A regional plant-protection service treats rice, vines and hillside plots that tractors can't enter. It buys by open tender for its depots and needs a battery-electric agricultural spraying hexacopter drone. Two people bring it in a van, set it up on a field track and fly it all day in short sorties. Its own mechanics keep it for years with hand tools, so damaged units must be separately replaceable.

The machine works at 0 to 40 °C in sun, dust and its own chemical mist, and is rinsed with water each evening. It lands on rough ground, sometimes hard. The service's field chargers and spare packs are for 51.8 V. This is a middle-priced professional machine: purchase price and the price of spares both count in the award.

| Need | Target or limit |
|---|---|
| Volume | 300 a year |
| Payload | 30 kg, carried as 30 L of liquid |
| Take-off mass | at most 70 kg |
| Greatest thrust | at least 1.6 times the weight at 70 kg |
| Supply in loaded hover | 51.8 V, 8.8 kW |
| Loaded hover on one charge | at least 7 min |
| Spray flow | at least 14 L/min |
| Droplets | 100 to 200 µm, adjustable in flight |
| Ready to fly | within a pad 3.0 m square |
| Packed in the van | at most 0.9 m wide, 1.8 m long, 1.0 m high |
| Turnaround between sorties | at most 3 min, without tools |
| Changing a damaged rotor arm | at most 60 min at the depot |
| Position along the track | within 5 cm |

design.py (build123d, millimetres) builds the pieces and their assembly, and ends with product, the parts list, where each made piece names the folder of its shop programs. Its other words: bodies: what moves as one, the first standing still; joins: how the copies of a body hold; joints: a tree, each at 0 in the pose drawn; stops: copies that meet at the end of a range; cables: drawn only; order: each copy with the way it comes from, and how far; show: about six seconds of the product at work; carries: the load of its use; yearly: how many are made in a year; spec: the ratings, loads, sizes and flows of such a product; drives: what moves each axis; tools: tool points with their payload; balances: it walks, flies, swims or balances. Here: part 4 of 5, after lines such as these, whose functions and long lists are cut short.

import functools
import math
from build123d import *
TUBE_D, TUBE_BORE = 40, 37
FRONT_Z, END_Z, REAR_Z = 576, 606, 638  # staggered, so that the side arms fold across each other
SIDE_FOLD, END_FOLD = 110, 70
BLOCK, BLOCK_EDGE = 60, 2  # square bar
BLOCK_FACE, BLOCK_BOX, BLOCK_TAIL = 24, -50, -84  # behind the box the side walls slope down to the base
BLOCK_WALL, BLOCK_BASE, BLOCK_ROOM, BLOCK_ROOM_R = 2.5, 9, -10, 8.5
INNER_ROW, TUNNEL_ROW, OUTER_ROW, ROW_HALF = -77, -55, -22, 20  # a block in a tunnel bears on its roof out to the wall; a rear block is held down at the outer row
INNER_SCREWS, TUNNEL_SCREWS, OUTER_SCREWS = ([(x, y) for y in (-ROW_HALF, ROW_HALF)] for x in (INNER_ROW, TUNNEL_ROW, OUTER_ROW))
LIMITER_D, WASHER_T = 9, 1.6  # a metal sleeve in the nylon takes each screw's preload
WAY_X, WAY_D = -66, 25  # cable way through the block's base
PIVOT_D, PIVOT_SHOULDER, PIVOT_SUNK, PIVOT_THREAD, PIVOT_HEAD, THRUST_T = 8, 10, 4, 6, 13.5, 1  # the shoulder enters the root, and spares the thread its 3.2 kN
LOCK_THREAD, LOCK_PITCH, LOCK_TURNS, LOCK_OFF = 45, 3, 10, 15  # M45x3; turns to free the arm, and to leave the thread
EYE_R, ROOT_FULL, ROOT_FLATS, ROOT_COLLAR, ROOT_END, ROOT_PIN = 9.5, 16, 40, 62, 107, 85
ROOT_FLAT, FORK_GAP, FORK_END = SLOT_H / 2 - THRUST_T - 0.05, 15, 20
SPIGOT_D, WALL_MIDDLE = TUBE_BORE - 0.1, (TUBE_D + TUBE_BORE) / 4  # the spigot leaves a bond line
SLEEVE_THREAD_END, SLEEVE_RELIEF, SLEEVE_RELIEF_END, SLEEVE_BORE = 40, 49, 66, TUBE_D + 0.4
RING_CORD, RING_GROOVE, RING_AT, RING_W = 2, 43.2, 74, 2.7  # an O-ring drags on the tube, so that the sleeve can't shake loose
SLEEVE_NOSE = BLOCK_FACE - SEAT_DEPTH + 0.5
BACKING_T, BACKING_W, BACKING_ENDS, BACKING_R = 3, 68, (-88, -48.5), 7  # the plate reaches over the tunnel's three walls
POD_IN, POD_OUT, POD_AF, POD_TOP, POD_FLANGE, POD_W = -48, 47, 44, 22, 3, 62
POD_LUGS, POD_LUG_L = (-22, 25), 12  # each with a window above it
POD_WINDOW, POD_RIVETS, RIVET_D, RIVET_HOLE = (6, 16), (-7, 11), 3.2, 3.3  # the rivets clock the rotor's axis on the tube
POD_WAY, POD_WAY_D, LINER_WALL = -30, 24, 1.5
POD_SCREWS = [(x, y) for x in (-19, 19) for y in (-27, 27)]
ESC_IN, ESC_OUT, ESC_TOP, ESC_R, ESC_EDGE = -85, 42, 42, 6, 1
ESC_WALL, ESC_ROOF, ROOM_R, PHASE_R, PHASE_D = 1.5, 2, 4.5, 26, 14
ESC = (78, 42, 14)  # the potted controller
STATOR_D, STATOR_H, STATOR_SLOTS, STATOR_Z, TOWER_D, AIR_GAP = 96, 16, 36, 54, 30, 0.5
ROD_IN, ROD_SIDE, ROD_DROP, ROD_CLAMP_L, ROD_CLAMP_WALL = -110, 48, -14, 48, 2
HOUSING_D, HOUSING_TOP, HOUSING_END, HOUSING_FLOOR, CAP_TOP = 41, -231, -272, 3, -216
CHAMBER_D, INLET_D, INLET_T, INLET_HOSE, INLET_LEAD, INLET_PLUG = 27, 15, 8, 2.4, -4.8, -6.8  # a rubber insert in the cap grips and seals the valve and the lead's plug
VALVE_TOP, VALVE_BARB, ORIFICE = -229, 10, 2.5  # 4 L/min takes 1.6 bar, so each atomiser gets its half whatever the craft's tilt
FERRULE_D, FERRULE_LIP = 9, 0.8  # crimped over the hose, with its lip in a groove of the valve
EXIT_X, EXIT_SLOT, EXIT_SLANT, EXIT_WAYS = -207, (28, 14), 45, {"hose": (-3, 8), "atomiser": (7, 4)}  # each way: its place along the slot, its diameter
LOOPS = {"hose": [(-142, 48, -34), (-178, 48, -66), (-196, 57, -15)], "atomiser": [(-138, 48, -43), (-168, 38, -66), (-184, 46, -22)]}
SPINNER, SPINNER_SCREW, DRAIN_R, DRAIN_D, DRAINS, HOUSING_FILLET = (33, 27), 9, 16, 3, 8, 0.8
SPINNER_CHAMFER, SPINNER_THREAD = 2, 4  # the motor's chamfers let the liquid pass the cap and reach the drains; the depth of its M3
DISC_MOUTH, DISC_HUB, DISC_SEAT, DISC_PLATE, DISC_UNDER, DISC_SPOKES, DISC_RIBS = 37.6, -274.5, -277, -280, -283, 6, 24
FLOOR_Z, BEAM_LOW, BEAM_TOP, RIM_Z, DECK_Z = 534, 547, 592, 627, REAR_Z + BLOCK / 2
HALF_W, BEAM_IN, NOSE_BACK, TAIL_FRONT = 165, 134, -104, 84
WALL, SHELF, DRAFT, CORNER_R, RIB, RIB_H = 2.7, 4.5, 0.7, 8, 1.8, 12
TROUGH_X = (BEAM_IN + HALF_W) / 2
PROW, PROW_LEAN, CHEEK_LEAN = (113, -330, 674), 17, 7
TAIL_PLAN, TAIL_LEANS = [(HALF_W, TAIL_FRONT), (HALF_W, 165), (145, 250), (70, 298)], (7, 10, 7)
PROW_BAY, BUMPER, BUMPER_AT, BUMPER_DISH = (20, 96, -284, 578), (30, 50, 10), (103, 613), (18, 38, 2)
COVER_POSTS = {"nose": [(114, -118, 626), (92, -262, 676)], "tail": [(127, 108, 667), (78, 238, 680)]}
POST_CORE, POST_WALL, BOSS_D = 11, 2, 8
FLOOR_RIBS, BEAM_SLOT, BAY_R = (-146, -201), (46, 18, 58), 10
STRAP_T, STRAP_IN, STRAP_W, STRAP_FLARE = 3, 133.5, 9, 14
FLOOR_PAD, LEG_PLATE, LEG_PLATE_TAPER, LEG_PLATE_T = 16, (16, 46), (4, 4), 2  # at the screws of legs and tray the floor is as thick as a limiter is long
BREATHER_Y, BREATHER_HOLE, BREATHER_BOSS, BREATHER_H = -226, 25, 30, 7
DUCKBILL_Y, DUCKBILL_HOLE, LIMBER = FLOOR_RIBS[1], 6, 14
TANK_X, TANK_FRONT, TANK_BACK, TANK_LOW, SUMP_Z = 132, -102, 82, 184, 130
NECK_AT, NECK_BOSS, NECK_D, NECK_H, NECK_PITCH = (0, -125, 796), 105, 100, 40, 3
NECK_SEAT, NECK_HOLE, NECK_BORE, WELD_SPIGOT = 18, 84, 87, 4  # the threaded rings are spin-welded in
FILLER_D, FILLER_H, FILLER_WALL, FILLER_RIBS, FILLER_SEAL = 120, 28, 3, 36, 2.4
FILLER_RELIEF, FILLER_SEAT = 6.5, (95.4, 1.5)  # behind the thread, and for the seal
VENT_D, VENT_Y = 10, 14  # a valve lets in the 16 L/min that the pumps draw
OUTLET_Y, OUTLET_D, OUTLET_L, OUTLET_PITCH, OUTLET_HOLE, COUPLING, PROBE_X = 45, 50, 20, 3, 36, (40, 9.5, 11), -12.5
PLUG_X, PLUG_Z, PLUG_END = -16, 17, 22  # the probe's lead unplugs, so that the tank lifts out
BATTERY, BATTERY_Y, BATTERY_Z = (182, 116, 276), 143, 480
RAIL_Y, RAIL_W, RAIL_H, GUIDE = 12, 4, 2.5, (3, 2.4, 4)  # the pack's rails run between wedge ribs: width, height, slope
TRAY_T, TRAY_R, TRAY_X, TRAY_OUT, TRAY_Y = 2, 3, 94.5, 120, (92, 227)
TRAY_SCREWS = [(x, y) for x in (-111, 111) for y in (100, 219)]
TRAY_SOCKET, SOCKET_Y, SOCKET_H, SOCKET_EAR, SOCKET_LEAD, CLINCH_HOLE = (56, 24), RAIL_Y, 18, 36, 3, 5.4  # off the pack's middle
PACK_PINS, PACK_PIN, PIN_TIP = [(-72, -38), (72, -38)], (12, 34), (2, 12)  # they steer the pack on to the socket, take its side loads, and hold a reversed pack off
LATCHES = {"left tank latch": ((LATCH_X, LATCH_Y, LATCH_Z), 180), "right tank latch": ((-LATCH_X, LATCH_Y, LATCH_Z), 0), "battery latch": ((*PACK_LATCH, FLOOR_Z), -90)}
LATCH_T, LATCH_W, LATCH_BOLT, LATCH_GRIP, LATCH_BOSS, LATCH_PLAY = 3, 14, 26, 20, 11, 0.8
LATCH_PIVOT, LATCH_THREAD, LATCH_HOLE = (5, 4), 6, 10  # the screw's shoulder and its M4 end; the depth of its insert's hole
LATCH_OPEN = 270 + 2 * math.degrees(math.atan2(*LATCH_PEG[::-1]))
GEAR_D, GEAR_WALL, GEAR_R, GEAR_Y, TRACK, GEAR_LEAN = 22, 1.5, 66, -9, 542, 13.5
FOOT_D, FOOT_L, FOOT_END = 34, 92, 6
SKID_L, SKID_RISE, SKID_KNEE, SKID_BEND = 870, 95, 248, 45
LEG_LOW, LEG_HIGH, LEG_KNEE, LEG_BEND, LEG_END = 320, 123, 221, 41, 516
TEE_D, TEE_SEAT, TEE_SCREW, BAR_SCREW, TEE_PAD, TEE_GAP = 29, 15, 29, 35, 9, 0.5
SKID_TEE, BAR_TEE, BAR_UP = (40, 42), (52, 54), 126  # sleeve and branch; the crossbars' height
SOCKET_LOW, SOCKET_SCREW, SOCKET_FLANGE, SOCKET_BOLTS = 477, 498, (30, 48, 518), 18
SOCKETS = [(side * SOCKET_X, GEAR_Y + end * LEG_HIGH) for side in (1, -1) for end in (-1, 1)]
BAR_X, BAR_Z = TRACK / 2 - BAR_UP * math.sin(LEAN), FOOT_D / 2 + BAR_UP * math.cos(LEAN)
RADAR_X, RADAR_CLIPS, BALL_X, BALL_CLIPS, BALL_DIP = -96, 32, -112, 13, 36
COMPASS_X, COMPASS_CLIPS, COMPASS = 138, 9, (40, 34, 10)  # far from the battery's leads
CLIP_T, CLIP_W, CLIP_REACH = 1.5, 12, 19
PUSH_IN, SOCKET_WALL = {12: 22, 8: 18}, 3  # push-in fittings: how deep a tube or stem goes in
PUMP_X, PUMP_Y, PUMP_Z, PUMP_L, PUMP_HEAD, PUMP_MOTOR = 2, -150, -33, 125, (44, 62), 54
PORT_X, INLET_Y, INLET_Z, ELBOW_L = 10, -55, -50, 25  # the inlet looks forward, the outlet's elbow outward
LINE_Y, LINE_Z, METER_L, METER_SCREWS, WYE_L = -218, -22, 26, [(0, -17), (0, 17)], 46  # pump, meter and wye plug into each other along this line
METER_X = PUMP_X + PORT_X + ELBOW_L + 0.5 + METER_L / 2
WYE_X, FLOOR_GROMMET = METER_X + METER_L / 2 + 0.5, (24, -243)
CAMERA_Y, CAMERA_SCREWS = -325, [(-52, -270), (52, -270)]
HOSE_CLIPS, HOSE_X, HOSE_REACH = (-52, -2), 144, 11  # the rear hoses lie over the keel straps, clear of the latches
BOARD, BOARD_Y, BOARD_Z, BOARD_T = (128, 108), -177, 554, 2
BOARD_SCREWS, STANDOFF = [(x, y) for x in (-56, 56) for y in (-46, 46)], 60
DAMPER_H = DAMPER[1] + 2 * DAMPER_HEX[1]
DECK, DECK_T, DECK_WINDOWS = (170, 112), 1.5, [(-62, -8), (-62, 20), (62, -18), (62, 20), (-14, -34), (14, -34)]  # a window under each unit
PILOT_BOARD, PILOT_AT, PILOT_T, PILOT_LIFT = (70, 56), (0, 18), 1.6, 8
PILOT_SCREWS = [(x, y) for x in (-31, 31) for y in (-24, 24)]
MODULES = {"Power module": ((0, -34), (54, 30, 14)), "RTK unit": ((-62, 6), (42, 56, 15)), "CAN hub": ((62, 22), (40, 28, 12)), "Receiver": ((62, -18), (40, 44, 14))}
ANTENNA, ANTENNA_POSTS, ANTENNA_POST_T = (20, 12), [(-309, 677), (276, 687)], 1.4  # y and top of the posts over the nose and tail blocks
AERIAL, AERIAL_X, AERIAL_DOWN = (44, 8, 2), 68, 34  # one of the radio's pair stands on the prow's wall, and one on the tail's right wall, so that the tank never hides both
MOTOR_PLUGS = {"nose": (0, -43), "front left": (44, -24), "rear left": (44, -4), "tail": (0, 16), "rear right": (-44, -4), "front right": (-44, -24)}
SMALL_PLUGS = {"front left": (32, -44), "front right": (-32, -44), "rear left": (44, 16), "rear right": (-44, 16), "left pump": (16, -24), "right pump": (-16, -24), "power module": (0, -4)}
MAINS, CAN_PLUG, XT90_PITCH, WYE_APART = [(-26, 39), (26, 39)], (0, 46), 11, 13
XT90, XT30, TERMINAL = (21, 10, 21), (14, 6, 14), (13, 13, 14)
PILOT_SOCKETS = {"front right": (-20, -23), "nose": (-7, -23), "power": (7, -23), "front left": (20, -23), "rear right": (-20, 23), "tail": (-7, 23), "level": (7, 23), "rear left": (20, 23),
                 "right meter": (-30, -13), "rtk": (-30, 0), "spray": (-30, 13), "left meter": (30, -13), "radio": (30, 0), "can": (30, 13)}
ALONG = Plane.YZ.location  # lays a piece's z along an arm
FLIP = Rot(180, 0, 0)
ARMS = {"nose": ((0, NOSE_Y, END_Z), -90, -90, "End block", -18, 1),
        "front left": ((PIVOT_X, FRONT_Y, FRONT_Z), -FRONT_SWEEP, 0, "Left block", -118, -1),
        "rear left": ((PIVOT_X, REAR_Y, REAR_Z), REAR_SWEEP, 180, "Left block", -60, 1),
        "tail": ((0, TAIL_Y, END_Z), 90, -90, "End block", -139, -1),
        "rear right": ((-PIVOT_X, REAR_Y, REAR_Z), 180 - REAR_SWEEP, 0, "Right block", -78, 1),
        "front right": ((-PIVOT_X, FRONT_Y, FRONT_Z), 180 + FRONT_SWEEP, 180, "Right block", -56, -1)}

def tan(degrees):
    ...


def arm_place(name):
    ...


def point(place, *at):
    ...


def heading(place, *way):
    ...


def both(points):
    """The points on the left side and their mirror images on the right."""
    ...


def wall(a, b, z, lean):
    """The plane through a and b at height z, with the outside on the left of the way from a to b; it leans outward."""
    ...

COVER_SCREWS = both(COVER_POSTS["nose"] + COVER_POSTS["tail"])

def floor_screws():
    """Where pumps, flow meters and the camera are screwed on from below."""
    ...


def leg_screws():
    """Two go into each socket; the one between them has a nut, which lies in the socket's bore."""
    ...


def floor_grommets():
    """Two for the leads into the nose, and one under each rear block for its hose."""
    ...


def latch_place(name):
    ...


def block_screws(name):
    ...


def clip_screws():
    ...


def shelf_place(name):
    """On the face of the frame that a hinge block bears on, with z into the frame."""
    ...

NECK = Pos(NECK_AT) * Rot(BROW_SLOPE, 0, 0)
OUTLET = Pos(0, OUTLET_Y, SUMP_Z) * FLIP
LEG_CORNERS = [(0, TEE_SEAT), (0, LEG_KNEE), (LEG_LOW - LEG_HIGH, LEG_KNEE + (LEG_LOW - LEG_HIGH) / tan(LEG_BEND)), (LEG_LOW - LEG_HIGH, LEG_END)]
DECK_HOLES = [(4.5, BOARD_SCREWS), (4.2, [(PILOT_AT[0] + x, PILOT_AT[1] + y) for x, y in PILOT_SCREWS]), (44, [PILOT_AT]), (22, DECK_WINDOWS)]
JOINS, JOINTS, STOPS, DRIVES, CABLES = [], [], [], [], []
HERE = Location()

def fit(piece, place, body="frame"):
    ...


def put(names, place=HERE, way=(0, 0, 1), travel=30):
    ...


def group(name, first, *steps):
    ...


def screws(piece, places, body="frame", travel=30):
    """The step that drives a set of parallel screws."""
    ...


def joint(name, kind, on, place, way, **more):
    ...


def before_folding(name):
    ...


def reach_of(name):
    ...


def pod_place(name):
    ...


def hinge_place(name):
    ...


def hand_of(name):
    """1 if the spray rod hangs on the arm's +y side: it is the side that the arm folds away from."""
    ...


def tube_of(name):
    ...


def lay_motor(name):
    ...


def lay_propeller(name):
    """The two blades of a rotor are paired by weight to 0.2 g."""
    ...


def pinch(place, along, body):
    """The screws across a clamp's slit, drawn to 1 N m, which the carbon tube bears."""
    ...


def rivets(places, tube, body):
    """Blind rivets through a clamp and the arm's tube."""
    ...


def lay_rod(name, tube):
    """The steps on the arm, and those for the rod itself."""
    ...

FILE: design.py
def lay_arm(name):
    """Builds the arm aside and bolts it to the frame. Returns these steps, and those that follow late."""
    arm, hinge, pod, side = f"{name} arm", hinge_place(name), pod_place(name), " " in name
    out, fold = (1, 0, 0), SIDE_FOLD if side else END_FOLD
    block, root, tube = fit(ARMS[name][3], hinge), fit("Arm root", hinge * ALONG, arm), fit(tube_of(name), arm_place(name) * ALONG, arm)
    pins = [fit("Tube pin", hinge * turn * Pos(ROOT_PIN, 0, -TUBE_D / 2), arm) for turn in (HERE, FLIP)]
    sleeve = fit("Lock sleeve" if side else "Grey lock sleeve", hinge * ALONG, f"{name} lock")
    drag = fit("Sleeve O-ring", hinge * ALONG * Pos(0, 0, RING_AT), f"{name} lock")
    liner, floor = fit("Pod liner", pod * Pos(POD_WAY, 0, POD_TOP), arm), fit("Controller floor", pod * Pos(0, 0, POD_TOP), arm)
    cheeks = [hinge * turn * Pos(0, 0, ROOT_FLAT) for turn in (HERE, FLIP)]
    clamp, housing, esc = fit("Pod clamp", pod * ALONG, arm), fit("Controller housing", pod, arm), fit("Speed controller", pod * Pos(ESC_IN + 4 + ESC[0] / 2, 0, ESC_TOP - ESC_ROOF) * FLIP, arm)
    lens, lamp = fit("Lamp lens", pod * Pos(POD_OUT, 0, 0) * ALONG, arm), fit("Lamp", pod * Pos(POD_OUT, 0, 0) * ALONG, arm)
    JOINS.extend([[tube, root, "glue"], *([pin, root, "press"] for pin in pins), [clamp, tube, "clamp"], [esc, housing, "glue"], [lens, tube, "glue"], [lamp, lens, "glue"],
                  [liner, clamp, "press"], [floor, housing, "glue"]])
    joint(arm, "hinge", "frame", hinge, (0, 0, 1), range=[0, fold], after=before_folding(name), holds_by=[sleeve, block])  # locked only when open; folded arms are strapped
    STOPS.extend({"joint": arm, "at": end, "between": [root, block]} for end in (0, fold))
    joint(f"{name} lock", "screw", arm, hinge, out, pitch=LOCK_PITCH, range=[0, 360 * LOCK_OFF], comes_out=True)
    STOPS.append({"joint": f"{name} lock", "at": 0, "between": [sleeve, block]})
    motor = lay_motor(name)
    on_arm, rod = lay_rod(name, tube) if side else ([], [])
    aside = [*motor, group(f"{name} controller", housing, put(esc, way=(0, 0, -1)), put(floor, way=(0, 0, -1))), group(f"{name} lamp", lens, put(lamp, pod, (-1, 0, 0))),
             group(f"{name} sleeve", sleeve, put(drag, hinge, (-1, 0, 0), 60)),
             group(arm, root, put(tube, hinge, out, 60), put(pins[0], hinge, (0, 0, -1), 10), put(pins[1], hinge, travel=10), put(block, hinge, (-1, 0, 0), 50),
                   put([fit("Thrust washer", cheek, arm) for cheek in cheeks], hinge, (0, 1, 0), 50), *(screws("Pivot screw", [cheek * Pos(0, 0, -PIVOT_SUNK)], arm) for cheek in cheeks),
                   put(f"@{name} sleeve", hinge, out, reach_of(name) + POD_OUT), *on_arm, put(clamp, pod, out, POD_OUT - POD_IN + 10), pinch(pod * ALONG, POD_LUGS, arm),
                   *(rivets([pod * Pos(x, 0, 0) * Rot(turn, 0, 0) * Pos(0, 0, POD_AF / 2) for x in POD_RIVETS], tube, arm) for turn in (90, -90)), put(liner),
                   put(f"@{name} controller"), put(f"@{name} motor"), screws("Screw M4x30", [pod * Pos(x, y, POD_TOP - POD_FLANGE) * FLIP for x, y in POD_SCREWS], arm, 60),
                   put(f"@{name} lamp", pod, out))]
    return aside + mount_arm(name, block) + rod, lay_propeller(name)


def mount_arm(name, block):
    """The screws draw plate, limiters and block together, metal on metal."""
    shelf, rear = shelf_place(name) * Pos(0, 0, SHELF), name.startswith("rear")
    limiters = [fit("Compression limiter", shelf * Pos(x, y, -SHELF)) for x, y in block_screws(name)]
    bush = fit("Way bush", arm_place(name) * Pos(WAY_X, 0, BLOCK_BASE - BLOCK / 2 if rear else BLOCK / 2 + SHELF + BACKING_T))
    JOINS.extend([*([limiter, "Frame-1", "press"] for limiter in limiters), [bush, block, "press"]])
    if rear:
        steps = [put(f"@{name} arm", travel=100), put(fit("Seat plate", shelf * Pos(OUTER_ROW, 0, 0)), shelf), screws("Screw M6x16", [shelf * Pos(*at, BACKING_T) for at in OUTER_SCREWS]),
                 put([fit("Washer M6", shelf * Pos(*at, 0)) for at in INNER_SCREWS], shelf, travel=80), screws("Screw M6x16", [shelf * Pos(*at, WASHER_T) for at in INNER_SCREWS], travel=90)]
    else:
        steps = [put(f"@{name} arm", hinge_place(name), (1, 0, 0), 90), put(fit("Backing plate", shelf * Pos(WAY_X, 0, 0)), travel=90),
                 screws("Screw M6x16", [shelf * Pos(*at, BACKING_T) for at in block_screws(name)], travel=90)]
    return [put(limiters, travel=90), *steps, put(bush, travel=70)]


def gear_place(side):
    """The leaning plane of one side: x outward, z up the legs."""
    return Pos(0, GEAR_Y, FOOT_D / 2) * Rot(0, 0, 90 - 90 * side) * Pos(TRACK / 2, 0, 0) * Rot(0, -GEAR_LEAN, 0)


def bolted(piece, places, half):
    """Bolts along z of these places, through work that reaches half to each side, and their nuts."""
    return [screws(piece, [place * Pos(0, 0, half) for place in places], travel=45), screws("Nut M4", [place * FLIP * Pos(0, 0, half) for place in places], travel=10)]


def lay_tee(place, shells, slant, bolt):
    """Two half shells, with a bolt through each tube."""
    halves = [fit(shell, place * turn) for shell, turn in zip(shells, (HERE, Rot(0, 180, 0)))]
    return [put(halves[0], place, travel=20), put(halves[1], place, (0, 0, -1), 20), *bolted("Button screw M4x40", [place, place * Rot(0, 0, -slant) * Pos(0, bolt, 0)], TEE_D / 2 + 0.5)]


def lay_gear():
    bars = {end: fit("Crossbar", Pos(0, GEAR_Y + end * LEG_LOW, BAR_Z)) for end in (-1, 1)}
    aside, tees = [], []
    for side in (1, -1):
        plane, name = gear_place(side), f"{'left' if side > 0 else 'right'} gear"
        skid = fit("Skid", plane)
        feet = [fit("Foot", plane * Pos(0, end * (SKID_L / 2 + FOOT_END - FOOT_L), 0) * Rot(-90 * end, 0, 0)) for end in (1, -1)]
        JOINS.extend([foot, skid, "press"] for foot in feet)
        own = [put(foot, plane, (0, end, 0), FOOT_L) for foot, end in zip(feet, (1, -1))]
        for end in (1, -1):
            low, high = plane * Pos(0, end * LEG_LOW, 0), plane * Pos(0, end * LEG_HIGH, 0)
            leg = fit("Leg", low * Rot(0, 0, 90 + 90 * end))
            aside.append(group(f"{name} leg {end}", leg, put(fit("Leg socket", high), plane, travel=50), *bolted("Button screw M4x35", [high * Pos(0, 0, SOCKET_SCREW) * Rot(-90 * end, 0, 0)], TEE_D / 2 - 0.5)))
            first, *rest = lay_tee(low * ALONG, ["Skid tee shell"] * 2, 0, TEE_SCREW)
            own += [first, put(f"@{name} leg {end}", plane, (-1, 0, 0)), *rest]
            bar_tee = low * Pos(0, 0, BAR_UP) * Plane((0, 0, 0), x_dir=(0, 0, 1), z_dir=(0, -1, 0)).location
            tees.append(lay_tee(bar_tee, ["Left tee shell", "Right tee shell"], GEAR_LEAN, BAR_SCREW))
        aside.append(group(name, skid, *own))
    left, right = tees[:2], tees[2:]
    return (aside + [{"put": ["@left gear"]}, *(steps[0] for steps in left), put(bars.values(), way=(0, 1, 0), travel=20), *(step for steps in left for step in steps[1:]),
                     *(steps[0] for steps in right), put("@right gear", way=(0, -1, 0), travel=20), *(step for steps in right for step in steps[1:])])


RADAR = Pos(RADAR_X, GEAR_Y + LEG_LOW, BAR_Z) * Rot(0, 0, -90) * Pos(0, 0, -GEAR_D / 2 - CLIP_T)
NEEDLE = Pos(COMPASS_X - RADAR_X, 0, 0) * RADAR  # the compass
BALL = Pos(BALL_X, GEAR_Y - LEG_LOW, BAR_Z) * Rot(BALL_DIP - 90, 0, 0) * Rot(0, 0, 90) * Pos(0, 0, -GEAR_D / 2 - CLIP_T)


def lay_sensors():
    """The ball camera's gimbal turns by its own motors, and is drawn still."""
    steps = []
    for place, apart, clip, bar, pieces in ((BALL, BALL_CLIPS, "Grey bar clip", "Crossbar-1", ["Camera gimbal", "Ball camera"]), (RADAR, RADAR_CLIPS, "Bar clip", "Crossbar-2", ["Radar"]),
                                            (NEEDLE, COMPASS_CLIPS, "Bar clip", "Crossbar-2", ["Compass"])):
        clips = [fit(clip, place * Pos(0, y, 0)) for y in (-apart, apart)]
        JOINS.extend([name, bar, "clamp"] for name in clips)
        steps += [put(clips, place, (0, 0, -1), 40), put([fit(piece, place) for piece in pieces], place, (0, 0, -1)),
                  screws("Screw M4x10", [place * Pos(CLIP_REACH, y, 2 * CLIP_T) for y in (-apart, apart)])]
    camera = Pos(0, CAMERA_Y, FLOOR_Z)
    body = fit("Nose camera", camera)
    panes = [fit("Camera pane" if x == 0 else "Lamp pane", camera * Pos(x, -5, -5) * Rot(90, 0, 0)) for x in (-34, 0, 34)]
    return steps + [put([body, *panes], way=(0, 0, -1), travel=50), screws("Tapping screw 4.2", [Pos(x, y, FLOOR_Z - 3) * FLIP for x, y in CAMERA_SCREWS])]


def lay_pumps():
    steps, down, z = [], (0, 0, -1), FLOOR_Z + PUMP_Z
    for side, name in ((1, "left"), (-1, "right")):
        at, axis = Pos(side * PUMP_X, PUMP_Y, FLOOR_Z), Pos(side * PUMP_X, PUMP_Y, z) * Rot(0, side * 90, 0)
        body, rotor = fit(f"{name.title()} pump", at), fit(f"{name.title()} pump rotor", axis, f"{name} pump")
        joint(f"{name} pump", "hinge", "frame", axis, (0, 0, 1))
        DRIVES.append({"joint": f"{name} pump", "by": [body, rotor], "rated": 0.4, "peak": 0.6, "speed": 3500 * 6, "brake": False})
        meter = fit("Flow meter", Pos(side * METER_X, LINE_Y, FLOOR_Z) * Rot(0, 0, 90 - 90 * side))
        split = fit("Spray wye", Pos(side * WYE_X, LINE_Y, FLOOR_Z + LINE_Z) * Rot(0, 0, 90 - 90 * side) * Rot(90, 0, 0))
        JOINS.extend([[meter, body, "press"], [split, meter, "press"]])  # a push-in collet grips each stem
        steps += [group(f"{name} pump set", [body, rotor], put(meter, way=(side, 0, 0)), put(split, way=(side, 0, 0))), put(f"@{name} pump set", way=down, travel=80)]
    clips = [fit("Hose clip", Pos(math.copysign(HOSE_X, x), y, BEAM_LOW) * Rot(0, 0, 0 if x > 0 else 180) * FLIP) for x, y in clip_screws()]
    return steps + [screws("Tapping screw 4.2", [Pos(x, y, FLOOR_Z - 3) * FLIP for x, y in floor_screws()[:-len(CAMERA_SCREWS)]], travel=70),
                    *(put(clip, way=(math.copysign(1, x), 0, 0)) for clip, (x, _) in zip(clips, clip_screws())),
                    screws("Button screw M4x12", [Pos(x, y, BEAM_LOW + WALL) for x, y in clip_screws()], travel=60),
                    screws("Nut M4", [Pos(x, y, BEAM_LOW - 2 * CLIP_T) * FLIP for x, y in clip_screws()])]


PACK = Pos(0, BATTERY_Y, BATTERY_Z)
POWER = Pos(0, BOARD_Y, BOARD_Z + BOARD_T)  # the top of the distribution board
AVIONICS = POWER * Pos(0, 0, STANDOFF + DAMPER_H + DECK_T)  # the top of the deck
ANTENNAS = [Pos(0, *at) for at in ANTENNA_POSTS]
STERN = [Vector(-x, y) for x, y in TAIL_PLAN[2:]]
AERIAL_WALLS = [wall((AERIAL_X, PROW[1]), (0, PROW[1]), PROW[2], PROW_LEAN), wall(tuple(sum(STERN, Vector()) / 2), tuple(STERN[1]), DECK_Z, TAIL_LEANS[1])]
AERIALS = [Plane(at, x_dir=out.cross(Vector(0, 0, -1)).cross(out), z_dir=-out).location * Pos(AERIAL_DOWN, 0, WALL) for at, out in AERIAL_WALLS]
PILOT_TOP = AVIONICS * Pos(*PILOT_AT, PILOT_LIFT - DECK_T + PILOT_T)


def lay_tray():
    tray, socket, ends = fit("Battery tray", PACK), PACK * Pos(0, SOCKET_Y, 0), (-SOCKET_EAR, SOCKET_EAR)
    nuts = [fit("Clinch nut", socket * Pos(x, 0, 0)) for x in ends]
    JOINS.extend([nut, tray, "press"] for nut in nuts)
    return [group("tray", tray, put(nuts), put(fit("Battery socket", socket), way=(0, 0, -1)), screws("Screw M4x10", [socket * Pos(x, 0, -TRAY_T - 4) * FLIP for x in ends]),
                  put([fit("Battery pin", PACK * Pos(*at, 0)) for at in PACK_PINS]), screws("Screw M4x10", [PACK * Pos(*at, -TRAY_T) * FLIP for at in PACK_PINS])),
            put("@tray", way=(0, 0, -1), travel=60), put([fit("Washer M6", Pos(*at, FLOOR_Z + SHELF)) for at in TRAY_SCREWS], travel=150),
            screws("Button screw M6x20", [Pos(*at, FLOOR_Z + SHELF + WASHER_T) for at in TRAY_SCREWS], travel=150), screws("Nut M6", [Pos(*at, FLOOR_Z - TRAY_T) * FLIP for at in TRAY_SCREWS])]

def lay_latches():
    """Each turns stiffly on a shoulder screw, over a wave washer."""
    steps, down = [], (0, 0, -1)
    for name in LATCHES:
        place = latch_place(name)
        latch, spring = fit("Latch", place * Pos(0, 0, -LATCH_T), name), fit("Wave washer", place * FLIP * Pos(0, 0, LATCH_T))
        joint(name, "hinge", "frame", place, (0, 0, 1), range=[0, LATCH_OPEN], holds_by=[spring, latch])
        STOPS.extend({"joint": name, "at": end, "between": [latch, "Frame-1"]} for end in (0, LATCH_OPEN))
        steps += [put(latch, place, (-1, 0, 0)), put(spring, way=down), screws("Latch screw", [place * FLIP])]
    return steps


def lay_electronics():
    board, deck = fit("Distribution board", POWER * Pos(0, 0, -BOARD_T)), fit("Avionics deck", AVIONICS * Pos(0, 0, -DECK_T))
    sockets = [fit(piece, POWER * Pos(*at, 0)) for piece, places in (("Motor plug", MOTOR_PLUGS.values()), ("Small plug", SMALL_PLUGS.values()), ("Battery terminal", MAINS)) for at in places]
    units = [fit(piece, AVIONICS * Pos(*at, 0)) for piece, (at, _) in MODULES.items()]
    antennas, aerials = [fit("RTK antenna", place) for place in ANTENNAS], [fit("Radio antenna", place) for place in AERIALS]
    JOINS.extend([name, "Frame-1", "glue"] for name in antennas + aerials)
    pillars = [fit("Clinch standoff", AVIONICS * Pos(*at, -DECK_T)) for at in DECK_HOLES[1][1]]
    JOINS.extend([[name, board, "solder"] for name in sockets] + [[name, deck, "glue"] for name in units] + [[name, deck, "press"] for name in pillars])  # the units stick on foam tape
    return [group("power", board, put(sockets)), put("@power", travel=130), screws("Standoff", [POWER * Pos(*at, 0) for at in BOARD_SCREWS], travel=130),
            screws("Deck damper", [POWER * Pos(*at, STANDOFF) for at in BOARD_SCREWS]), put(antennas), *(put(name, place, travel=10) for name, place in zip(aerials, AERIALS)),
            group("avionics", deck, put(pillars, way=(0, 0, -1)), put(units), put(fit("Autopilot", PILOT_TOP * Pos(0, 0, -PILOT_T))), screws("Screw M3x6", [PILOT_TOP * Pos(*at, 0) for at in PILOT_SCREWS])),
            put("@avionics", travel=60), screws("Plain nut M4", [AVIONICS * Pos(*at, 0) for at in BOARD_SCREWS])]


def lay_frame(frame):
    """The frame takes its inserts, limiters and straps, and is then screwed on to the gear, metal on metal."""
    down, over = (0, 0, -1), FLOOR_Z + SHELF + LEG_PLATE_T
    inserts = [fit("Insert M4", Pos(x, BOARD_Y + y, BOARD_Z)) for x, y in BOARD_SCREWS]
    pivots = [fit("Insert M4", latch_place(name) * FLIP) for name in LATCHES]
    eyelets = [fit("Floor grommet", Pos(*at, FLOOR_Z)) for at in floor_grommets()]
    eyelets += [fit("Breather", Pos(0, BREATHER_Y, FLOOR_Z)), fit("Drain valve", Pos(0, DUCKBILL_Y, FLOOR_Z)), fit("Beam grommet", Pos(TROUGH_X, BEAM_SLOT[2], BEAM_LOW))]
    limiters = [fit("Compression limiter", Pos(*at, FLOOR_Z)) for at in leg_screws() + TRAY_SCREWS]
    straps = [fit("Keel strap", Pos(0, 0, FLOOR_Z - STRAP_T)), fit("Keel strap", Pos(0, 0, FLOOR_Z) * Rot(0, 180, 0))]
    plates = [fit("Leg plate", Pos(x, y, FLOOR_Z + SHELF) if x > 0 else Pos(x, y, over) * Rot(0, 180, 0)) for x, y in SOCKETS]
    JOINS.extend([[name, frame, "press"] for name in inserts + pivots + limiters] + [[name, frame, "snap"] for name in eyelets])  # the knurled inserts are melted in
    return [group("ring", frame, put(inserts, travel=130), put(pivots + eyelets + limiters, way=down), put(plates, travel=150),
                  screws("Button screw M6x20", [Pos(*at, over) for at in SOCKETS], travel=150), put(straps, way=down), screws("Nut M6", [Pos(*at, FLOOR_Z - STRAP_T) * FLIP for at in SOCKETS])),
            put("@ring"), screws("Button screw M6x20", [Pos(*at, over) for at in leg_screws() if at not in SOCKETS], travel=150)]


def lay_all():
    frame = fit("Frame", HERE)
    order = lay_gear() + lay_frame(frame)
    propellers = []
    for name in ARMS:
        steps, late = lay_arm(name)
        order, propellers = order + steps, propellers + late
    order += lay_tray() + lay_pumps() + lay_sensors() + lay_electronics()
    gaskets = [fit("Nose gasket", HERE), fit("Tail gasket", HERE)]
    sponges = [fit("Left beam plug", HERE), fit("Right beam plug", HERE)]
    JOINS.extend([name, frame, "glue"] for name in gaskets + sponges)  # self-adhesive
    order += [put(sponges, travel=90), put(gaskets)]
    for which, places in COVER_POSTS.items():
        shell, nuts = fit(f"{which.title()} cover", HERE), [fit("Insert M3", Pos(at) * FLIP) for at in both(places)]
        JOINS.extend([name, shell, "press"] for name in nuts)  # melted in
        order += [group(f"{which} cover", shell, put(nuts, way=(0, 0, -1))), put(f"@{which} cover", travel=80)]
    order.append(screws("Screw M3x8", [Pos(x, y, z - POST_WALL) * FLIP for x, y, z in COVER_SCREWS], travel=170))  # a 250 driver clears the legs
    for side in (1, -1):
        flank = Pos(side * HALF_W, BUMPER_AT[0], RIM_Z) * Rot(0, side * (90 + DRAFT), 0) * Pos(side * (RIM_Z - BUMPER_AT[1]), 0, 0) * Rot(0, 0, 90)
        bumper = fit("Arm bumper", flank)
        JOINS.append([bumper, frame, "glue"])
        order.append(put(bumper, flank, travel=10))
    tank, pack, lid = fit("Tank", HERE), fit("Battery", PACK), NECK * Pos(0, 0, NECK_H)
    outlet, probe, lead = (fit(piece, OUTLET * Pos(x, 0, OUTLET_L)) for piece, x in (("Outlet cap", 0), ("Level probe", PROBE_X), ("Probe plug", PLUG_X)))
    cap, seal = fit("Filler cap", lid * Pos(0, 0, FILLER_SEAL - 0.4), "filler cap"), fit("Filler seal", lid * Pos(0, 0, -0.4), "filler cap")
    vent = fit("Vent valve", lid * Pos(0, VENT_Y, FILLER_SEAL - 0.4), "filler cap")
    joint("filler cap", "screw", "frame", lid, (0, 0, 1), pitch=NECK_PITCH, range=[0, 360 * 7], comes_out=True)
    neck, boss = fit("Filler neck", NECK * Pos(0, 0, NECK_SEAT)), fit("Outlet boss", OUTLET)
    JOINS.extend([[neck, tank, "weld"], [boss, tank, "weld"], [seal, cap, "press"], [vent, cap, "snap"], [lead, probe, "press"], [tank, frame, "rests"], [pack, "Battery tray-1", "rests"]])
    STOPS.append({"joint": "filler cap", "at": 0, "between": [seal, neck]})
    order += [group("tank", tank, put(neck, NECK), put(boss, OUTLET)), put("@tank", travel=620), put([outlet, probe], OUTLET, travel=60),
              put(lead, OUTLET), group("filler", cap, put([seal, vent], lid, (0, 0, -1))), put("@filler", lid, travel=40),
              put([pack, fit("Battery handle", PACK * Pos(0, RAIL_Y, BATTERY[2]))], travel=330)]
    return order + lay_latches() + propellers


ORDER = lay_all()


# Cables and hoses. A way is a list of corners (body, point); each is rounded to 3.1 diameters.
#
# 51.8 V, 200 A in loaded hover, 530 A at most: battery (own protection, fuse and switch, which is also the stop) - blade socket - two 25 mm2 silicone leads - distribution board
#   6 rotor motors, 52 A rated, 105 A peak: XT90 plug - red and black 6 mm2 leads - speed controller in the pod - three phase leads; no brake, no encoder
#   4 atomiser motors, 6 A each, and 2 pump motors, 4 A each, with their own drivers: fused XT30 plug with CAN pins - four-core lead,
#     which ends at each atomiser in a sealed plug
#   power module, 1.2 A: fused XT30 plug - twin lead
# 5 V, 3 A: power module - autopilot, which feeds the RTK unit, the flow meters and the level probe through their leads
# 12 V, 3 A: power module - CAN hub, which feeds the compass, the radar and the receiver; the receiver feeds both cameras through their leads
# 5 V, 0.2 A: each speed controller - its navigation lamp
# Two CAN buses, each on a driver that bears 60 V on its wires, so that a chafed or wet spray lead costs no flight sensor:
#   sensors, 500 kbit/s: autopilot - CAN hub - compass - radar, which terminates it
#   spray gear, 125 kbit/s with slow edges, which its stubs of 1.4 m bear: autopilot - distribution board - pumps and atomisers
# Signals: autopilot - a twisted lead to each speed controller; RTK unit - nose and tail antennas;
#   both cameras - Ethernet - receiver, which sends their video - nose and tail antennas; receiver - autopilot.
#   The pack reports charge, current and temperature: blade socket - data lead - CAN hub. The power module also gives the autopilot the pack's voltage, divided by 21.
#   The autopilot warns, returns and lands on a low battery, and stops all motors on the radio's stop command.
# Liquid, on each side: tank outlet - 12 mm hose - pump with its bypass valve - flow meter - wye - two 8 mm hoses for 10 bar - ferrules - drip valves,
#   which meter the flow and keep tank and hoses from siphoning - atomisers
# Hoses, and leads of several cores, are each listed as one cable; the ties that hold them, and the braided sleeve round each harness at its fold, are left out
# Grommets and liners are packed with silicone once the harness is in

RED_LEAD, BLACK_LEAD, GREY_LEAD, HOSE = "#b01818 rubber", "black rubber", "#58585a rubber", "#2a2a2c rubber"
BEND = 3.1
LANES = {"plus": (3, 4.5), "minus": (3, -4.5), "signal": (6.3, 0), "atomiser": (0, 0), "hose": (-6.2, 0)}  # across the root's bore
OVER_PLUGS, OVER_DECK = BOARD_Z + 42, 668


def on(place, *corners, body="frame"):
    return [(body, point(place, *at)) for at in corners]


def sided(way, side):
    return [(body, Vector(side * at.X, at.Y, at.Z)) for body, at in way]


def cable(d, finish, way):
    ways = [(b - a).normalized() for (_, a), (_, b) in zip(way, way[1:])]
    through = [[way[0][0], way[0][1], ways[0]]]
    for (body, at), before, after in zip(way[1:], ways, ways[1:]):
        back = BEND * d * tan(before.get_angle(after) / 2)
        through += [[body, at - before * back, before], [body, at + after * back, after]] if back > 0.05 else [[body, at, after]]
    through.append([*way[-1], ways[-1]])
    CABLES.append({"d": d, "finish": finish, "through": [[body, list(at), list(along)] for body, at, along in through]})


def crossings(y):
    """Where cables cross the plane at y: diameter, point and direction."""
    for one in CABLES:
        points = [Vector(at) for _, at, _ in one["through"]]
        for a, b in zip(points, points[1:]):
            if (a.Y - y) * (b.Y - y) < 0:
                yield one["d"], a + (b - a) * ((y - a.Y) / (b.Y - a.Y)), (b - a).normalized()


def beside(way, offset):
    """The inner corners of a way that runs parallel to this one, offset at its start."""
    corners = []
    for (_, a), (body, b), (_, c) in zip(way, way[1:], way[2:]):
        before, after = (b - a).normalized(), (c - b).normalized()
        offset -= before * (offset.dot(before + after) / before.dot(before + after))
        corners.append((body, b + offset))
        offset -= after * offset.dot(after)
    return corners


def trunk(name):
    """The middle of an arm's harness from its hinge block to the space over the distribution board, as on the left side."""
    arm = arm_place(name.replace("right", "left"))
    if name.startswith("rear"):
        return on(arm, (0, 0, 0), (BLOCK_TAIL, 0, 0)) + on(HERE, (TROUGH_X - 4, 114, REAR_Z - 8), (TROUGH_X, 94, 581), (TROUGH_X, -92, 583), (TROUGH_X, -146, 616), (108, -152, 614), (76, -172, OVER_PLUGS))
    rise = on(arm, (0, 0, 0), (WAY_X, 0, 0), (WAY_X, 0, 62))
    if name == "tail":
        return rise + on(HERE, (50, 219, 666), (109, 219, 660), (109, 172, 657), (153, 130, 648), (TROUGH_X + 2, 122, 566), (TROUGH_X, -92, 568), (TROUGH_X, -146, 602), (104, -146, 600), (60, -152, OVER_PLUGS))
    if name == "nose":
        return rise + on(HERE, (0, -244, END_Z + 62), (0, -244, 618), (0, -220, OVER_PLUGS))
    return rise + on(arm, (WAY_X - 38, 0, 62), (WAY_X - 38, 0, OVER_PLUGS - FRONT_Z), (WAY_X - 70, 0, OVER_PLUGS - FRONT_Z))


def plug_end(at, size, across=0):
    return on(POWER, (at[0] + across, at[1], OVER_PLUGS - BOARD_Z), (at[0] + across, at[1], size[2]))


def pilot_end(socket, over=OVER_DECK):
    at = PILOT_SOCKETS[socket]
    return on(PILOT_TOP, (*at, over - PILOT_TOP.position.Z), (*at, 0))


def module_end(name, x=0, y=0, over=OVER_DECK):
    at, size = MODULES[name]
    return on(AVIONICS, (at[0] + x, at[1] + y, over - AVIONICS.position.Z), (at[0] + x, at[1] + y, size[2]))


def wire_arm(name):
    arm, rod, side = f"{name} arm", f"{name} rod", -1 if name.endswith("right") or name == "tail" else 1
    hinge, pod, middle = hinge_place(name), pod_place(name), sided(trunk(name), side)
    esc = ESC_TOP - ESC_ROOF - ESC[2]

    def lane(which):
        """From inside the arm's tube to the body."""
        across = LANES[which]
        return on(hinge, (ROOT_END, *across), (FORK_END + 10, *across), body=arm) + on(hinge, (BLOCK_ROOM - 20, *across)) + beside(middle, heading(hinge, 0, *across) * 0.7)

    def to_pod(which, along):
        across = (pod.inverse() * hinge * Pos(0, *LANES[which])).position
        return on(pod, (POD_WAY + along, across.Y / 2, esc), (POD_WAY + along, across.Y / 2, across.Z), body=arm)

    for which, finish, pole in (("plus", RED_LEAD, 1), ("minus", BLACK_LEAD, -1)):
        cable(4.5, finish, to_pod(which, 3 * pole) + lane(which) + plug_end(MOTOR_PLUGS[name], XT90, XT90_PITCH / 2 * pole))
    signal = lane("signal")[:SIGNAL_LEAVES[name.split()[0]]]
    lift = [] if name.split()[0] in ("nose", "front") else on(HERE, (side * 96, -150, OVER_DECK))
    cable(3, GREY_LEAD, to_pod("signal", -6.5) + signal + lift + pilot_end(name))
    for y in (-3.8, 0, 3.8):
        cable(3.5, BLACK_LEAD, on(pod, (ESC_IN + 4 + ESC[0], y, esc + 4), (PHASE_R, y, esc + 4), (PHASE_R, y, STATOR_Z), body=arm))
    cable(2, BLACK_LEAD, on(pod, (POD_WAY + 7, 0, esc), (POD_WAY + 7, 0, 0), (POD_OUT, 0, 0), body=arm))
    if " " not in name:
        return

    def to_atomiser(which, end, along):
        """From the atomiser up its rod, round the loop, and through the grommet into its lane."""
        hand, loop = hand_of(name), LOOPS[which]
        rise = [(ROD_IN + along, ROD_SIDE, z) for z in (ROD_DROP + end, loop[0][2])]
        slant = [(EXIT_X + EXIT_WAYS[which][0] + (y - WALL_MIDDLE) / tan(EXIT_SLANT), y, 0) for y in (32, -LANES[which][0])]
        return [way for body, corners in ((rod, rise), (arm, loop + slant)) for way in on(pod, *((x, hand * y, z) for x, y, z in corners), body=body)]

    cable(4, BLACK_LEAD, to_atomiser("atomiser", HOUSING_TOP, INLET_LEAD) + lane("atomiser") + plug_end(SMALL_PLUGS[name], XT30))
    spray = FLOOR_Z + LINE_Z + (WYE_APART / 2 if name.startswith("front") else -WYE_APART / 2)
    rise = sided(on(hinge_place(name.replace("right", "left")), (BLOCK_ROOM - 20, *LANES["hose"]), (WAY_X + 5 if name.startswith("front") else WAY_X, LANES["hose"][0] / 2, 0)), side)
    x, y, clipped = abs(rise[1][1].X), rise[1][1].Y, BEAM_LOW - 4 - CLIP_T
    under = [(x, LINE_Y, spray)] if name.startswith("front") else [
        (x, y, spray), (124, 112, 516), (125, 84, 520), (135, 57, 521), (152, 37, 522), (HOSE_X, HOSE_CLIPS[1] + 16, clipped), (HOSE_X, HOSE_CLIPS[0] - 16, clipped),
        (152, -89, 520), (135, -112, 509), (133, -134, spray), (136, LINE_Y, spray)]
    cable(8, HOSE, to_atomiser("hose", VALVE_TOP + FERRULE_LIP, INLET_HOSE) + lane("hose")[:2] + rise + sided(on(HERE, *under, (WYE_X + WYE_L - PUSH_IN[8], LINE_Y, spray)), side))


def up_the_floor(side, dx, dy, low, high):
    """Through a floor grommet, from one height to another."""
    return on(HERE, *((side * (FLOOR_GROMMET[0] + dx), FLOOR_GROMMET[1] + dy, z) for z in (low, high)))


def up_the_leg(end, start):
    """Tied along the back of a crossbar from x = start, and up the left leg."""
    y, tied = GEAR_Y + end * LEG_LOW, 0.85 * GEAR_D / 2
    leg = on(gear_place(1), *((0, end * (LEG_LOW - along), z) for along, z in [(0, 0), (0, BAR_UP + 56), *LEG_CORNERS[1:3], LEG_CORNERS[3]]))
    return (on(HERE, (start, y + tied, BAR_Z - tied), (BAR_X - 76, y + tied, BAR_Z - tied), (BAR_X - 58, y + 16, BAR_Z - 10))
            + on(gear_place(1), *((14, end * LEG_LOW + 16, BAR_UP + z) for z in (-12, 32))) + beside(leg, heading(gear_place(1), GEAR_D / 2 + 1.5, 2, 0)))


def wire_supply():
    low, socket = BATTERY_Z - TRAY_T - 12, BATTERY_Y + SOCKET_Y
    for finish, pole, (x, y) in ((RED_LEAD, 1, MAINS[1]), (BLACK_LEAD, -1, MAINS[0])):
        trough = TROUGH_X - 4.7 * pole
        feed = on(HERE, (TRAY_SOCKET[0] / 2 - 3, socket - 6 * pole, low), (135 - 5 * pole, socket - 6 * pole, low), (135 - 5 * pole, 96, low + 4), (TROUGH_X + 1.5 - 1.5 * pole, BEAM_SLOT[2] + 2 - 4 * pole, 510),
                  (TROUGH_X + 0.5 - 2.5 * pole, BEAM_SLOT[2] - 7 - 4 * pole, 559), (trough, -66, 560), (trough, -151 + 3 * pole, 605))
        cable(9, finish, feed + on(POWER, *([(102, y - 9, 42), (70, y - 4, 8), (x + TERMINAL[0] / 2, y - 4, 8)] if pole > 0 else [(60, y - 6, 32), (x + 14, y - 2, 35), (x, y, TERMINAL[2])])))
    cable(3, GREY_LEAD, on(HERE, (TRAY_SOCKET[0] / 2 - 3, socket, low - 4), (135, socket, low - 5), (135, 100, low + 12), (TROUGH_X - 3, BEAM_SLOT[2] + 16, 520), (TROUGH_X - 8, BEAM_SLOT[2] + 14, 586),
                           (TROUGH_X - 8, -96, 588), (TROUGH_X - 8, -130, 618), (100, -136, OVER_DECK)) + module_end("CAN hub", 4, 8))
    cable(3, RED_LEAD, plug_end(SMALL_PLUGS["power module"], XT30)[::-1] + on(HERE, (12, -240, OVER_PLUGS + 12), (12, -240, OVER_DECK - 6)) + module_end("Power module", 12, -8, OVER_DECK - 6))
    cable(2.5, RED_LEAD, module_end("Power module", 22, 8, OVER_DECK - 8)[::-1] + module_end("CAN hub", -12, 8, OVER_DECK - 8))
    cable(2.5, RED_LEAD, module_end("CAN hub", -4, -8, OVER_DECK - 8)[::-1] + module_end("Receiver", -4, 14, OVER_DECK - 8))
    cable(2.5, RED_LEAD, module_end("Power module", 0, 6)[::-1] + pilot_end("power"))


def wire_spray():
    for side in (1, -1):  # both suction hoses climb the tank's left side
        outlet, inlet = point(OUTLET * Pos(0, 0, OUTLET_L), COUPLING[0] - 10, side * COUPLING[1], COUPLING[2]), Vector(side * (PUMP_X + PORT_X), PUMP_Y + INLET_Y + PUSH_IN[12], FLOOR_Z + INLET_Z)
        lane, turn = 95 - 7 * side, -257 + 7 * side
        climb = [(TANK_X + 9, outlet.Y, outlet.Z), (TANK_X + 9, outlet.Y - 20, 413 - 7 * side), (TANK_X + 9, -86, 441 - 7 * side), (lane, -160, 462)]
        cable(12, HOSE, on(HERE, outlet, *climb, (lane, turn, 488), (inlet.X, turn, inlet.Z), inlet))
    probe = point(OUTLET * Pos(PLUG_X, 0, OUTLET_L), 0, -PLUG_END, PLUG_Z + 0.5)
    cable(2.5, GREY_LEAD, on(HERE, probe, (probe.X, probe.Y + 10, probe.Z), (40, probe.Y + 10, probe.Z), *((x + 2, y + 8, z + 4) for x, y, z in climb), (110, -236, 488))
          + up_the_floor(1, 4.5, -2.5, 506, OVER_DECK) + pilot_end("level"))
    for side, name in ((1, "left"), (-1, "right")):
        pump_end = sided(on(HERE, (PUMP_X + PUMP_L - 6, PUMP_Y - 18, FLOOR_Z + PUMP_Z + 20), (PUMP_X + PUMP_L - 6, PUMP_Y - 50, 527), (PUMP_X + PUMP_L - 20, -244, 528), (66, -244, 520)), side)
        cable(4, BLACK_LEAD, pump_end + up_the_floor(side, 0, 4, 517, OVER_PLUGS - 4) + plug_end(SMALL_PLUGS[f"{name} pump"], XT30))
        cable(2.5, GREY_LEAD, on(HERE, (side * METER_X, LINE_Y - 11.5, 505), (side * METER_X, FLOOR_GROMMET[1] + 1.5, 505)) + up_the_floor(side, 4.5, 1.5, 505, OVER_DECK) + pilot_end(f"{name} meter"))


def wire_sensors():
    over = OVER_DECK + 5
    nose, tail = (on(place, (-ANTENNA[0] / 2, 0, 3), (-ANTENNA[0] / 2 - 14, 0, 3)) for place in ANTENNAS)
    harness = sided(trunk("tail"), -1)
    cable(2, BLACK_LEAD, nose + on(HERE, (-40, -262, OVER_DECK - 6)) + module_end("RTK unit", 8, -20, OVER_DECK - 6))
    cable(2, BLACK_LEAD, tail + beside(harness[2:-1], Vector(0, 0, 7)) + on(HERE, (-96, -150, 604), (-96, -150, OVER_DECK - 6))
          + module_end("RTK unit", -8, -20, OVER_DECK - 6))
    cable(1.4, BLACK_LEAD, on(AERIALS[0], (0, 0, AERIAL[2]), (0, 0, 30)) + on(HERE, (AERIAL_X, -250, over + 3)) + module_end("Receiver", 12, -16, over + 3))
    cable(1.4, BLACK_LEAD, on(AERIALS[1], (0, 0, AERIAL[2]), (0, 0, 14)) + on(HERE, (-104, 228, 666), (-114, 218, 664)) + beside(harness[4:-1], Vector(5, 0, -5))
          + on(HERE, (-92, -140, 604), (-92, -176, over + 3), (20, -211, over + 3)) + module_end("Receiver", -12, -16, over + 3))
    cable(3, BLACK_LEAD, on(HERE, (-30, CAMERA_Y + 30, FLOOR_Z - 14), (-30, -262, FLOOR_Z - 14)) + up_the_floor(-1, -4, -2, FLOOR_Z - 14, over) + module_end("Receiver", -8, -6, over))
    front, rear = (GEAR_Y + end * LEG_LOW for end in (-1, 1))
    cable(3, BLACK_LEAD, on(BALL, (0, -34, -8), (0, -46, -8)) + on(HERE, (BALL_X + 66, front, BAR_Z - 16)) + up_the_leg(-1, BALL_X + 90)
          + on(HERE, (192, -134, 478), (176, -166, 484), (140, -250, 496)) + up_the_floor(1, -4, -2, 500, over + 4) + module_end("Receiver", 8, -6, over + 4))
    cable(3, BLACK_LEAD, on(RADAR, (22, 52, -10)) + on(HERE, (RADAR_X + 76, rear - 22, BAR_Z - 22), (RADAR_X + 110, rear + 9, BAR_Z - 10), (COMPASS_X - 60, rear + 9, BAR_Z - 10))
          + on(NEEDLE, (8, -COMPASS[1] / 2 - 14, -5), (8, -COMPASS[1] / 2, -5)))
    cable(3, BLACK_LEAD, on(NEEDLE, (8, COMPASS[1] / 2, -5), (8, COMPASS[1] / 2 + 12, -5)) + up_the_leg(1, 0)[2:]
          + on(HERE, (192, 112, 478), (176, 84, 490), (TROUGH_X + 3, BEAM_SLOT[2] + 16, 530), (TROUGH_X + 8, BEAM_SLOT[2] + 14, 588), (TROUGH_X + 8, -96, 588), (TROUGH_X + 8, -134, 622), (100, -140, OVER_DECK))
          + module_end("CAN hub", 12, -8))
    cable(3, GREY_LEAD, on(POWER, (*CAN_PLUG, 0), (*CAN_PLUG, OVER_PLUGS - BOARD_Z + 12)) + on(HERE, (-76, -114, OVER_PLUGS + 14), (-76, -116, OVER_DECK - 30), (-70, -134, OVER_DECK - 10)) + pilot_end("spray", OVER_DECK - 10))
    for name, socket in (("RTK unit", "rtk"), ("CAN hub", "can"), ("Receiver", "radio")):
        cable(3, GREY_LEAD, module_end(name, 0, 6)[::-1] + pilot_end(socket))


SIGNAL_LEAVES = {"nose": 5, "front": 5, "rear": 8, "tail": 12}  # the corner at which the signal lead leaves its harness
for arm_name in ARMS:
    wire_arm(arm_name)
wire_supply()
wire_spray()
wire_sensors()


def made(folder, material, finish, **more):
    return {"folder": folder, "material": material, "finish": finish, **more}


def bought(name, material, finish, grams, **more):
    return {"bought": name, "material": material, "finish": finish, "grams": grams, **more}


def thread(male, d, pitch, start, end):
    return {"male": male, "d": d, "pitch": pitch, "from": list(start), "to": list(end)}


def on_axis(male, d, pitch, z0, z1, x=0, y=0):
    return thread(male, d, pitch, (x, y, z0), (x, y, z1))


ALU, HARD_ALU, PROFILE, SHEET, NYLON, ACETAL = "aluminium 6061-T6", "aluminium 7075-T6", "aluminium 6063-T6", "aluminium 5052-H32", "PA6-GF30", "acetal (POM)"
BLACK, BODY, GREY, SILVER, PALE = "#1c1c1d anodised aluminium", "#343436 anodised aluminium", "#6a6a6c anodised aluminium", "#c9cfe2 anodised aluminium", "#9c9c9e anodised aluminium"
DARK, CASE = "#1c1c1d plastic", "#222224 plastic"
LOCK_NUT = [on_axis(False, LOCK_THREAD, LOCK_PITCH, SLEEVE_NOSE, SLEEVE_THREAD_END)]
NECK_THREAD = on_axis(True, NECK_D, NECK_PITCH, 0, NECK_H - NECK_SEAT - 1)
OUTLET_THREAD = on_axis(True, OUTLET_D, OUTLET_PITCH, 0, OUTLET_L - 1)
FILLER_THREAD = on_axis(False, NECK_D, NECK_PITCH, FILLER_WALL - FILLER_H + 1, -FILLER_RELIEF)
BATTERY_NAME = "smart lithium battery 14S 51.8 V 30 Ah, 300 A and 600 A for 10 s, with protection, thermistor, fuse, switch and CAN data"
STATOR_NAME = "brushless outrunner stator and magnet ring set 9616, 100 KV, 51.8 V, 105 A peak"
SPINNER_NAME = "potted brushless atomiser motor 33 x 27 with driver, liquid-cooled, 51.8 V 300 W, 13000 rpm, IP68, with keyed socket"
CAMERA_NAME, BALL_NAME = "FPV camera with two LED lamps, 12 V 8 W, Ethernet", "ball camera on a stabilised gimbal, 12 V 5 W, Ethernet"
OUTLET_NAME = "tank outlet cap M50x3 with seal, strainer, level probe with M8 socket and two 12 mm quick couplings"
PUMP_NAME = "diaphragm pump with brushless motor, driver and bypass relief valve set to 3.5 bar, 8 L/min 0.35 MPa, 51.8 V 200 W, 12 mm push-in ports to the "

PIECES = {
    "Frame": made("frame", NYLON, "#343436 plastic"),
    "Nose cover": made("nose_cover", "ASA", "#18181a plastic"),
    "Tail cover": made("tail_cover", "ASA", DARK),
    "Tank": made("tank", "HDPE", "#dededf plastic"),
    "Filler cap": made("filler_cap", "PP", DARK, threads=[FILLER_THREAD]),
    "Battery tray": made("battery_tray", SHEET, GREY),
    "Latch": made("latch", SHEET, BLACK),
    "Avionics deck": made("avionics_deck", SHEET, BLACK),
    "Distribution board": made("distribution_board", "FR4", "#16181a plastic"),
    "Autopilot": made("autopilot", "FR4", "#1c6b35 plastic"),
    "Leg": made("leg", ALU, PALE),
    "Skid": made("skid", ALU, PALE),
    "Crossbar": made("crossbar", ALU, PALE),
    "Skid tee shell": made("skid_tee", NYLON, CASE),
    "Left tee shell": made("crossbar_tee_left", NYLON, CASE),
    "Right tee shell": made("crossbar_tee_right", NYLON, CASE),
    "Leg socket": made("leg_socket", ALU, BLACK),
    "Foot": made("foot", "foam", "black rubber"),
    "Left block": made("left_block", HARD_ALU, BODY),
    "Right block": made("right_block", HARD_ALU, BODY),
    "End block": made("end_block", ALU, GREY),
    "Backing plate": made("backing_plate", SHEET, BLACK),
    "Keel strap": made("keel_strap", HARD_ALU, BLACK),
    "Leg plate": made("leg_plate", SHEET, BLACK),
    "Seat plate": made("seat_plate", SHEET, BLACK),
    "Arm root": made("arm_root", HARD_ALU, BLACK, threads=[on_axis(True, LOCK_THREAD, LOCK_PITCH, ROOT_FULL, ROOT_COLLAR)]),
    "Lock sleeve": made("lock_sleeve", ALU, BLACK, threads=LOCK_NUT),
    "Grey lock sleeve": made("lock_sleeve", ALU, GREY, threads=LOCK_NUT),
    "Pod clamp": made("pod_clamp", PROFILE, GREY),
    "Controller housing": made("controller_housing", ALU, GREY),
    "Controller floor": made("controller_floor", SHEET, GREY),
    "Lamp lens": made("lamp_lens", "PC", "#f0f0f2 plastic"),
    "Motor base": made("motor_base", ALU, BLACK),
    "Motor bell": made("motor_bell", ALU, SILVER),
    "Motor shaft": made("motor_shaft", "stainless steel 303", "stainless steel"),
    "Hub": made("hub", HARD_ALU, SILVER),
    "Hub plate": made("hub_plate", ALU, SILVER),
    "Blade bush": made("blade_bush", "stainless steel 303", "stainless steel"),
    "Anticlockwise blade": made("blade_ccw", NYLON, "#414143 plastic"),
    "Clockwise blade": made("blade_cw", NYLON, "#414143 plastic"),
    "Rod clamp": made("rod_clamp", PROFILE, BLACK),
    "Left swivel": made("swivel_left", NYLON, DARK),
    "Right swivel": made("swivel_right", NYLON, DARK),

    "Drop rod": made("drop_rod", ALU, BLACK),
    "Atomiser cap": made("atomiser_cap", ALU, BLACK),
    "Atomiser housing": made("atomiser_housing", ACETAL, DARK),
    "Atomiser disc": made("atomiser_disc", ACETAL, DARK),
    "Side tube": bought("carbon fibre tube 40 x 37 x 717, cut and drilled", "carbon fibre", "#19191a plastic", 200),
    "Mirrored side tube": bought("carbon fibre tube 40 x 37 x 717, cut and drilled, slot on the other side", "carbon fibre", "#19191a plastic", 200),
    "End tube": bought("carbon fibre tube 40 x 37 x 507, cut and drilled", "carbon fibre", "#19191a plastic", 142),
    "Stator": bought(STATOR_NAME, "electrical steel", "blackened steel", 250),
    "Winding": bought(STATOR_NAME, "copper", "copper", 150),
    "Magnet ring": bought(STATOR_NAME, "steel", "#101012 paint", 140),
    "Bearing outer ring": {"bought": "BEARING 6901"},
    "Bearing inner ring": {"bought": "BEARING 6901"},
    "Shim": bought("shim ring DIN 988 12 x 16 x 1", "stainless steel", "stainless steel", 0.7),
    "Circlip": bought("shaft circlip DIN 471 12 x 1, groove 11.5 x 1.1", "spring steel", "blackened steel", 0.5, flexible=True),
    "Speed controller": bought("potted FOC speed controller 14S 80 A, 120 A peak, with lamp output, set to at most 3700 rpm", "epoxy", CASE, 95),
    "Lamp": bought("LED navigation lamp module 5 V 1 W with driver", "aluminium", "white plastic", 4),
    "Blade washer": bought("PTFE washer 10.2 x 20 x 0.5", "PTFE", "#2a2a2c plastic", 0.3),
    "Blade spring": bought("disc spring DIN 2093 C, 20 x 10.2 x 0.5, 254 N", "stainless spring steel", "stainless steel", 0.9, flexible=True),
    "Blade bolt": {"bought": "ISO4762 M6x20 A2", "finish": "#a01830 paint"},
    "Thrust washer": bought("PTFE washer 8.1 x 16 x 1", "PTFE", "white plastic", 0.3),
    "Pivot screw": bought("shoulder screw 8 x 10 with short thread M6 x 6, 12.9", "steel", "blackened steel", 10, threads=[on_axis(True, 6, 1, 0, -PIVOT_THREAD)]),
    "Sleeve O-ring": {"bought": "ORING 40x2"},
    "Cap O-ring": {"bought": "ORING 33x1.5"},
    "Tube pin": {"bought": "ISO2338 4x6"},
    "Blind rivet": bought("blind rivet ISO 15983 3.2 x 8, stainless", "stainless steel", "stainless steel", 0.5, set=True),
    "Compression limiter": bought("knurled compression limiter for M6, 6.6 x 9 x 4.5, stainless", "stainless steel", "stainless steel", 1),
    "Washer M6": {"bought": "ISO7089 M6 stainless"},
    "Wave washer": bought("wave washer DIN 137 B 5, 5.3 x 11 x 0.5, 1.5 high when free", "stainless spring steel", "blackened steel", 0.3, flexible=True),
    "Latch screw": bought("shoulder screw 5 x 4 with thread M4 x 6, stainless", "stainless steel", "blackened steel", 2.6, threads=[on_axis(True, 4, 0.7, 0, -LATCH_THREAD)]),
    "Friction washer": bought("friction washer 6.4 x 20 x 1, resin-bonded lining", "phenolic", DARK, 0.5),
    "Large washer M6": bought("large washer ISO 7093 M6, 6.4 x 18 x 1.6", "stainless steel", "blackened steel", 2.8),
    "Rod spring": bought("disc spring DIN 2093 A, 12.5 x 6.2 x 0.7, 660 N", "stainless spring steel", "blackened steel", 0.5, flexible=True),
    "Inlet seal": bought("cable gland insert for a 27 bore, with two holes 8, EPDM", "rubber EPDM", "black rubber", 5),
    "Atomiser plug": bought("keyed push-on plug 8 mm, two 10 A and two signal pins, IP68, moulded on its lead", "TPU", CASE, 1.5),
    "Hose ferrule": bought("crimp ferrule for 8 mm hose, 9 x 10, stainless", "stainless steel", "stainless steel", 1.1, set=True),
    "Arm grommet": bought("slit grommet for a 28 x 14 slot in a 1.5 wall, with holes 8 and 4, EPDM", "rubber EPDM", "black rubber", 2),
    "Pivot cap": bought("push-on screw cap for an 18 mm washer, 21 x 8, PE", "HDPE", DARK, 1),
    "Breather": bought("push-in pressure vent for a 25 mm hole, oil-repellent ePTFE membrane, 16 L/min at 12 mbar, IP67, EPDM body", "rubber EPDM", "black rubber", 3),
    "Drain valve": bought("push-in duckbill drain valve for a 6 mm hole, EPDM", "rubber EPDM", "black rubber", 0.3),
    "Drip valve": bought("in-line anti-drip valve, opens at 0.5 bar, with 2.5 mm orifice and crimp barb for 6 mm bore", "PP", CASE, 2),
    "Atomiser motor": bought(SPINNER_NAME, "stainless steel", "stainless steel", 98, threads=[on_axis(False, 3, 0.5, HOUSING_END + HOUSING_FLOOR, HOUSING_END + HOUSING_FLOOR + SPINNER_THREAD, x) for x in (-SPINNER_SCREW, SPINNER_SCREW)]),
    "Atomiser shaft": bought(SPINNER_NAME, "stainless steel", "stainless steel", 10, threads=[on_axis(True, 4, 0.7, DISC_PLATE, DISC_UNDER - 6.5)]),
    "Left pump": bought(PUMP_NAME + "left", "PP", CASE, 378),
    "Left pump rotor": bought(PUMP_NAME + "left", "steel", "stainless steel", 90),
    "Right pump": bought(PUMP_NAME + "right", "PP", CASE, 378),
    "Right pump rotor": bought(PUMP_NAME + "right", "steel", "stainless steel", 90),
    "Flow meter": bought("turbine flow meter 0.5 to 10 L/min, 5 V, 12 mm stems", "acetal", "#d8d8d4 plastic", 32),
    "Spray wye": bought("push-in Y fitting, 12 mm to two 8 mm tubes", "acetal", CASE, 14),
    "Filler neck": bought("spin-weld tank neck 100 x 3", "HDPE", "#dededf plastic", 50, threads=[NECK_THREAD]),
    "Outlet boss": bought("spin-weld tank outlet M50x3", "HDPE", "#dededf plastic", 18, threads=[OUTLET_THREAD]),
    "Outlet cap": bought(OUTLET_NAME, "PP", CASE, 65, threads=[on_axis(False, OUTLET_D, OUTLET_PITCH, -16, -3)]),
    "Level probe": bought(OUTLET_NAME, "stainless steel", "stainless steel", 5),
    "Probe plug": bought("angled push-on M8 plug, three pins, IP67, moulded on its lead", "TPU", CASE, 4),
    "Filler seal": bought("flat seal 86 x 96 x 2.4, EPDM", "rubber EPDM", "black rubber", 7),
    "Vent valve": bought("snap-in two-way vent valve for a 10 mm hole, opens at 5 mbar inward and 10 mbar outward, EPDM", "rubber EPDM", "black rubber", 1),
    "Left beam plug": bought("closed-cell sponge block 23 x 77 x 8, punched for the left beam's leads", "foam", "black foam", 2),
    "Right beam plug": bought("closed-cell sponge block 23 x 77 x 8, punched for the right beam's leads", "foam", "black foam", 2),
    "Nose gasket": bought("self-adhesive silicone sponge strip 3 x 2.2, 1.0 m", "foam", "black foam", 2),
    "Tail gasket": bought("self-adhesive silicone sponge strip 3 x 2.2, 1.2 m", "foam", "black foam", 3),
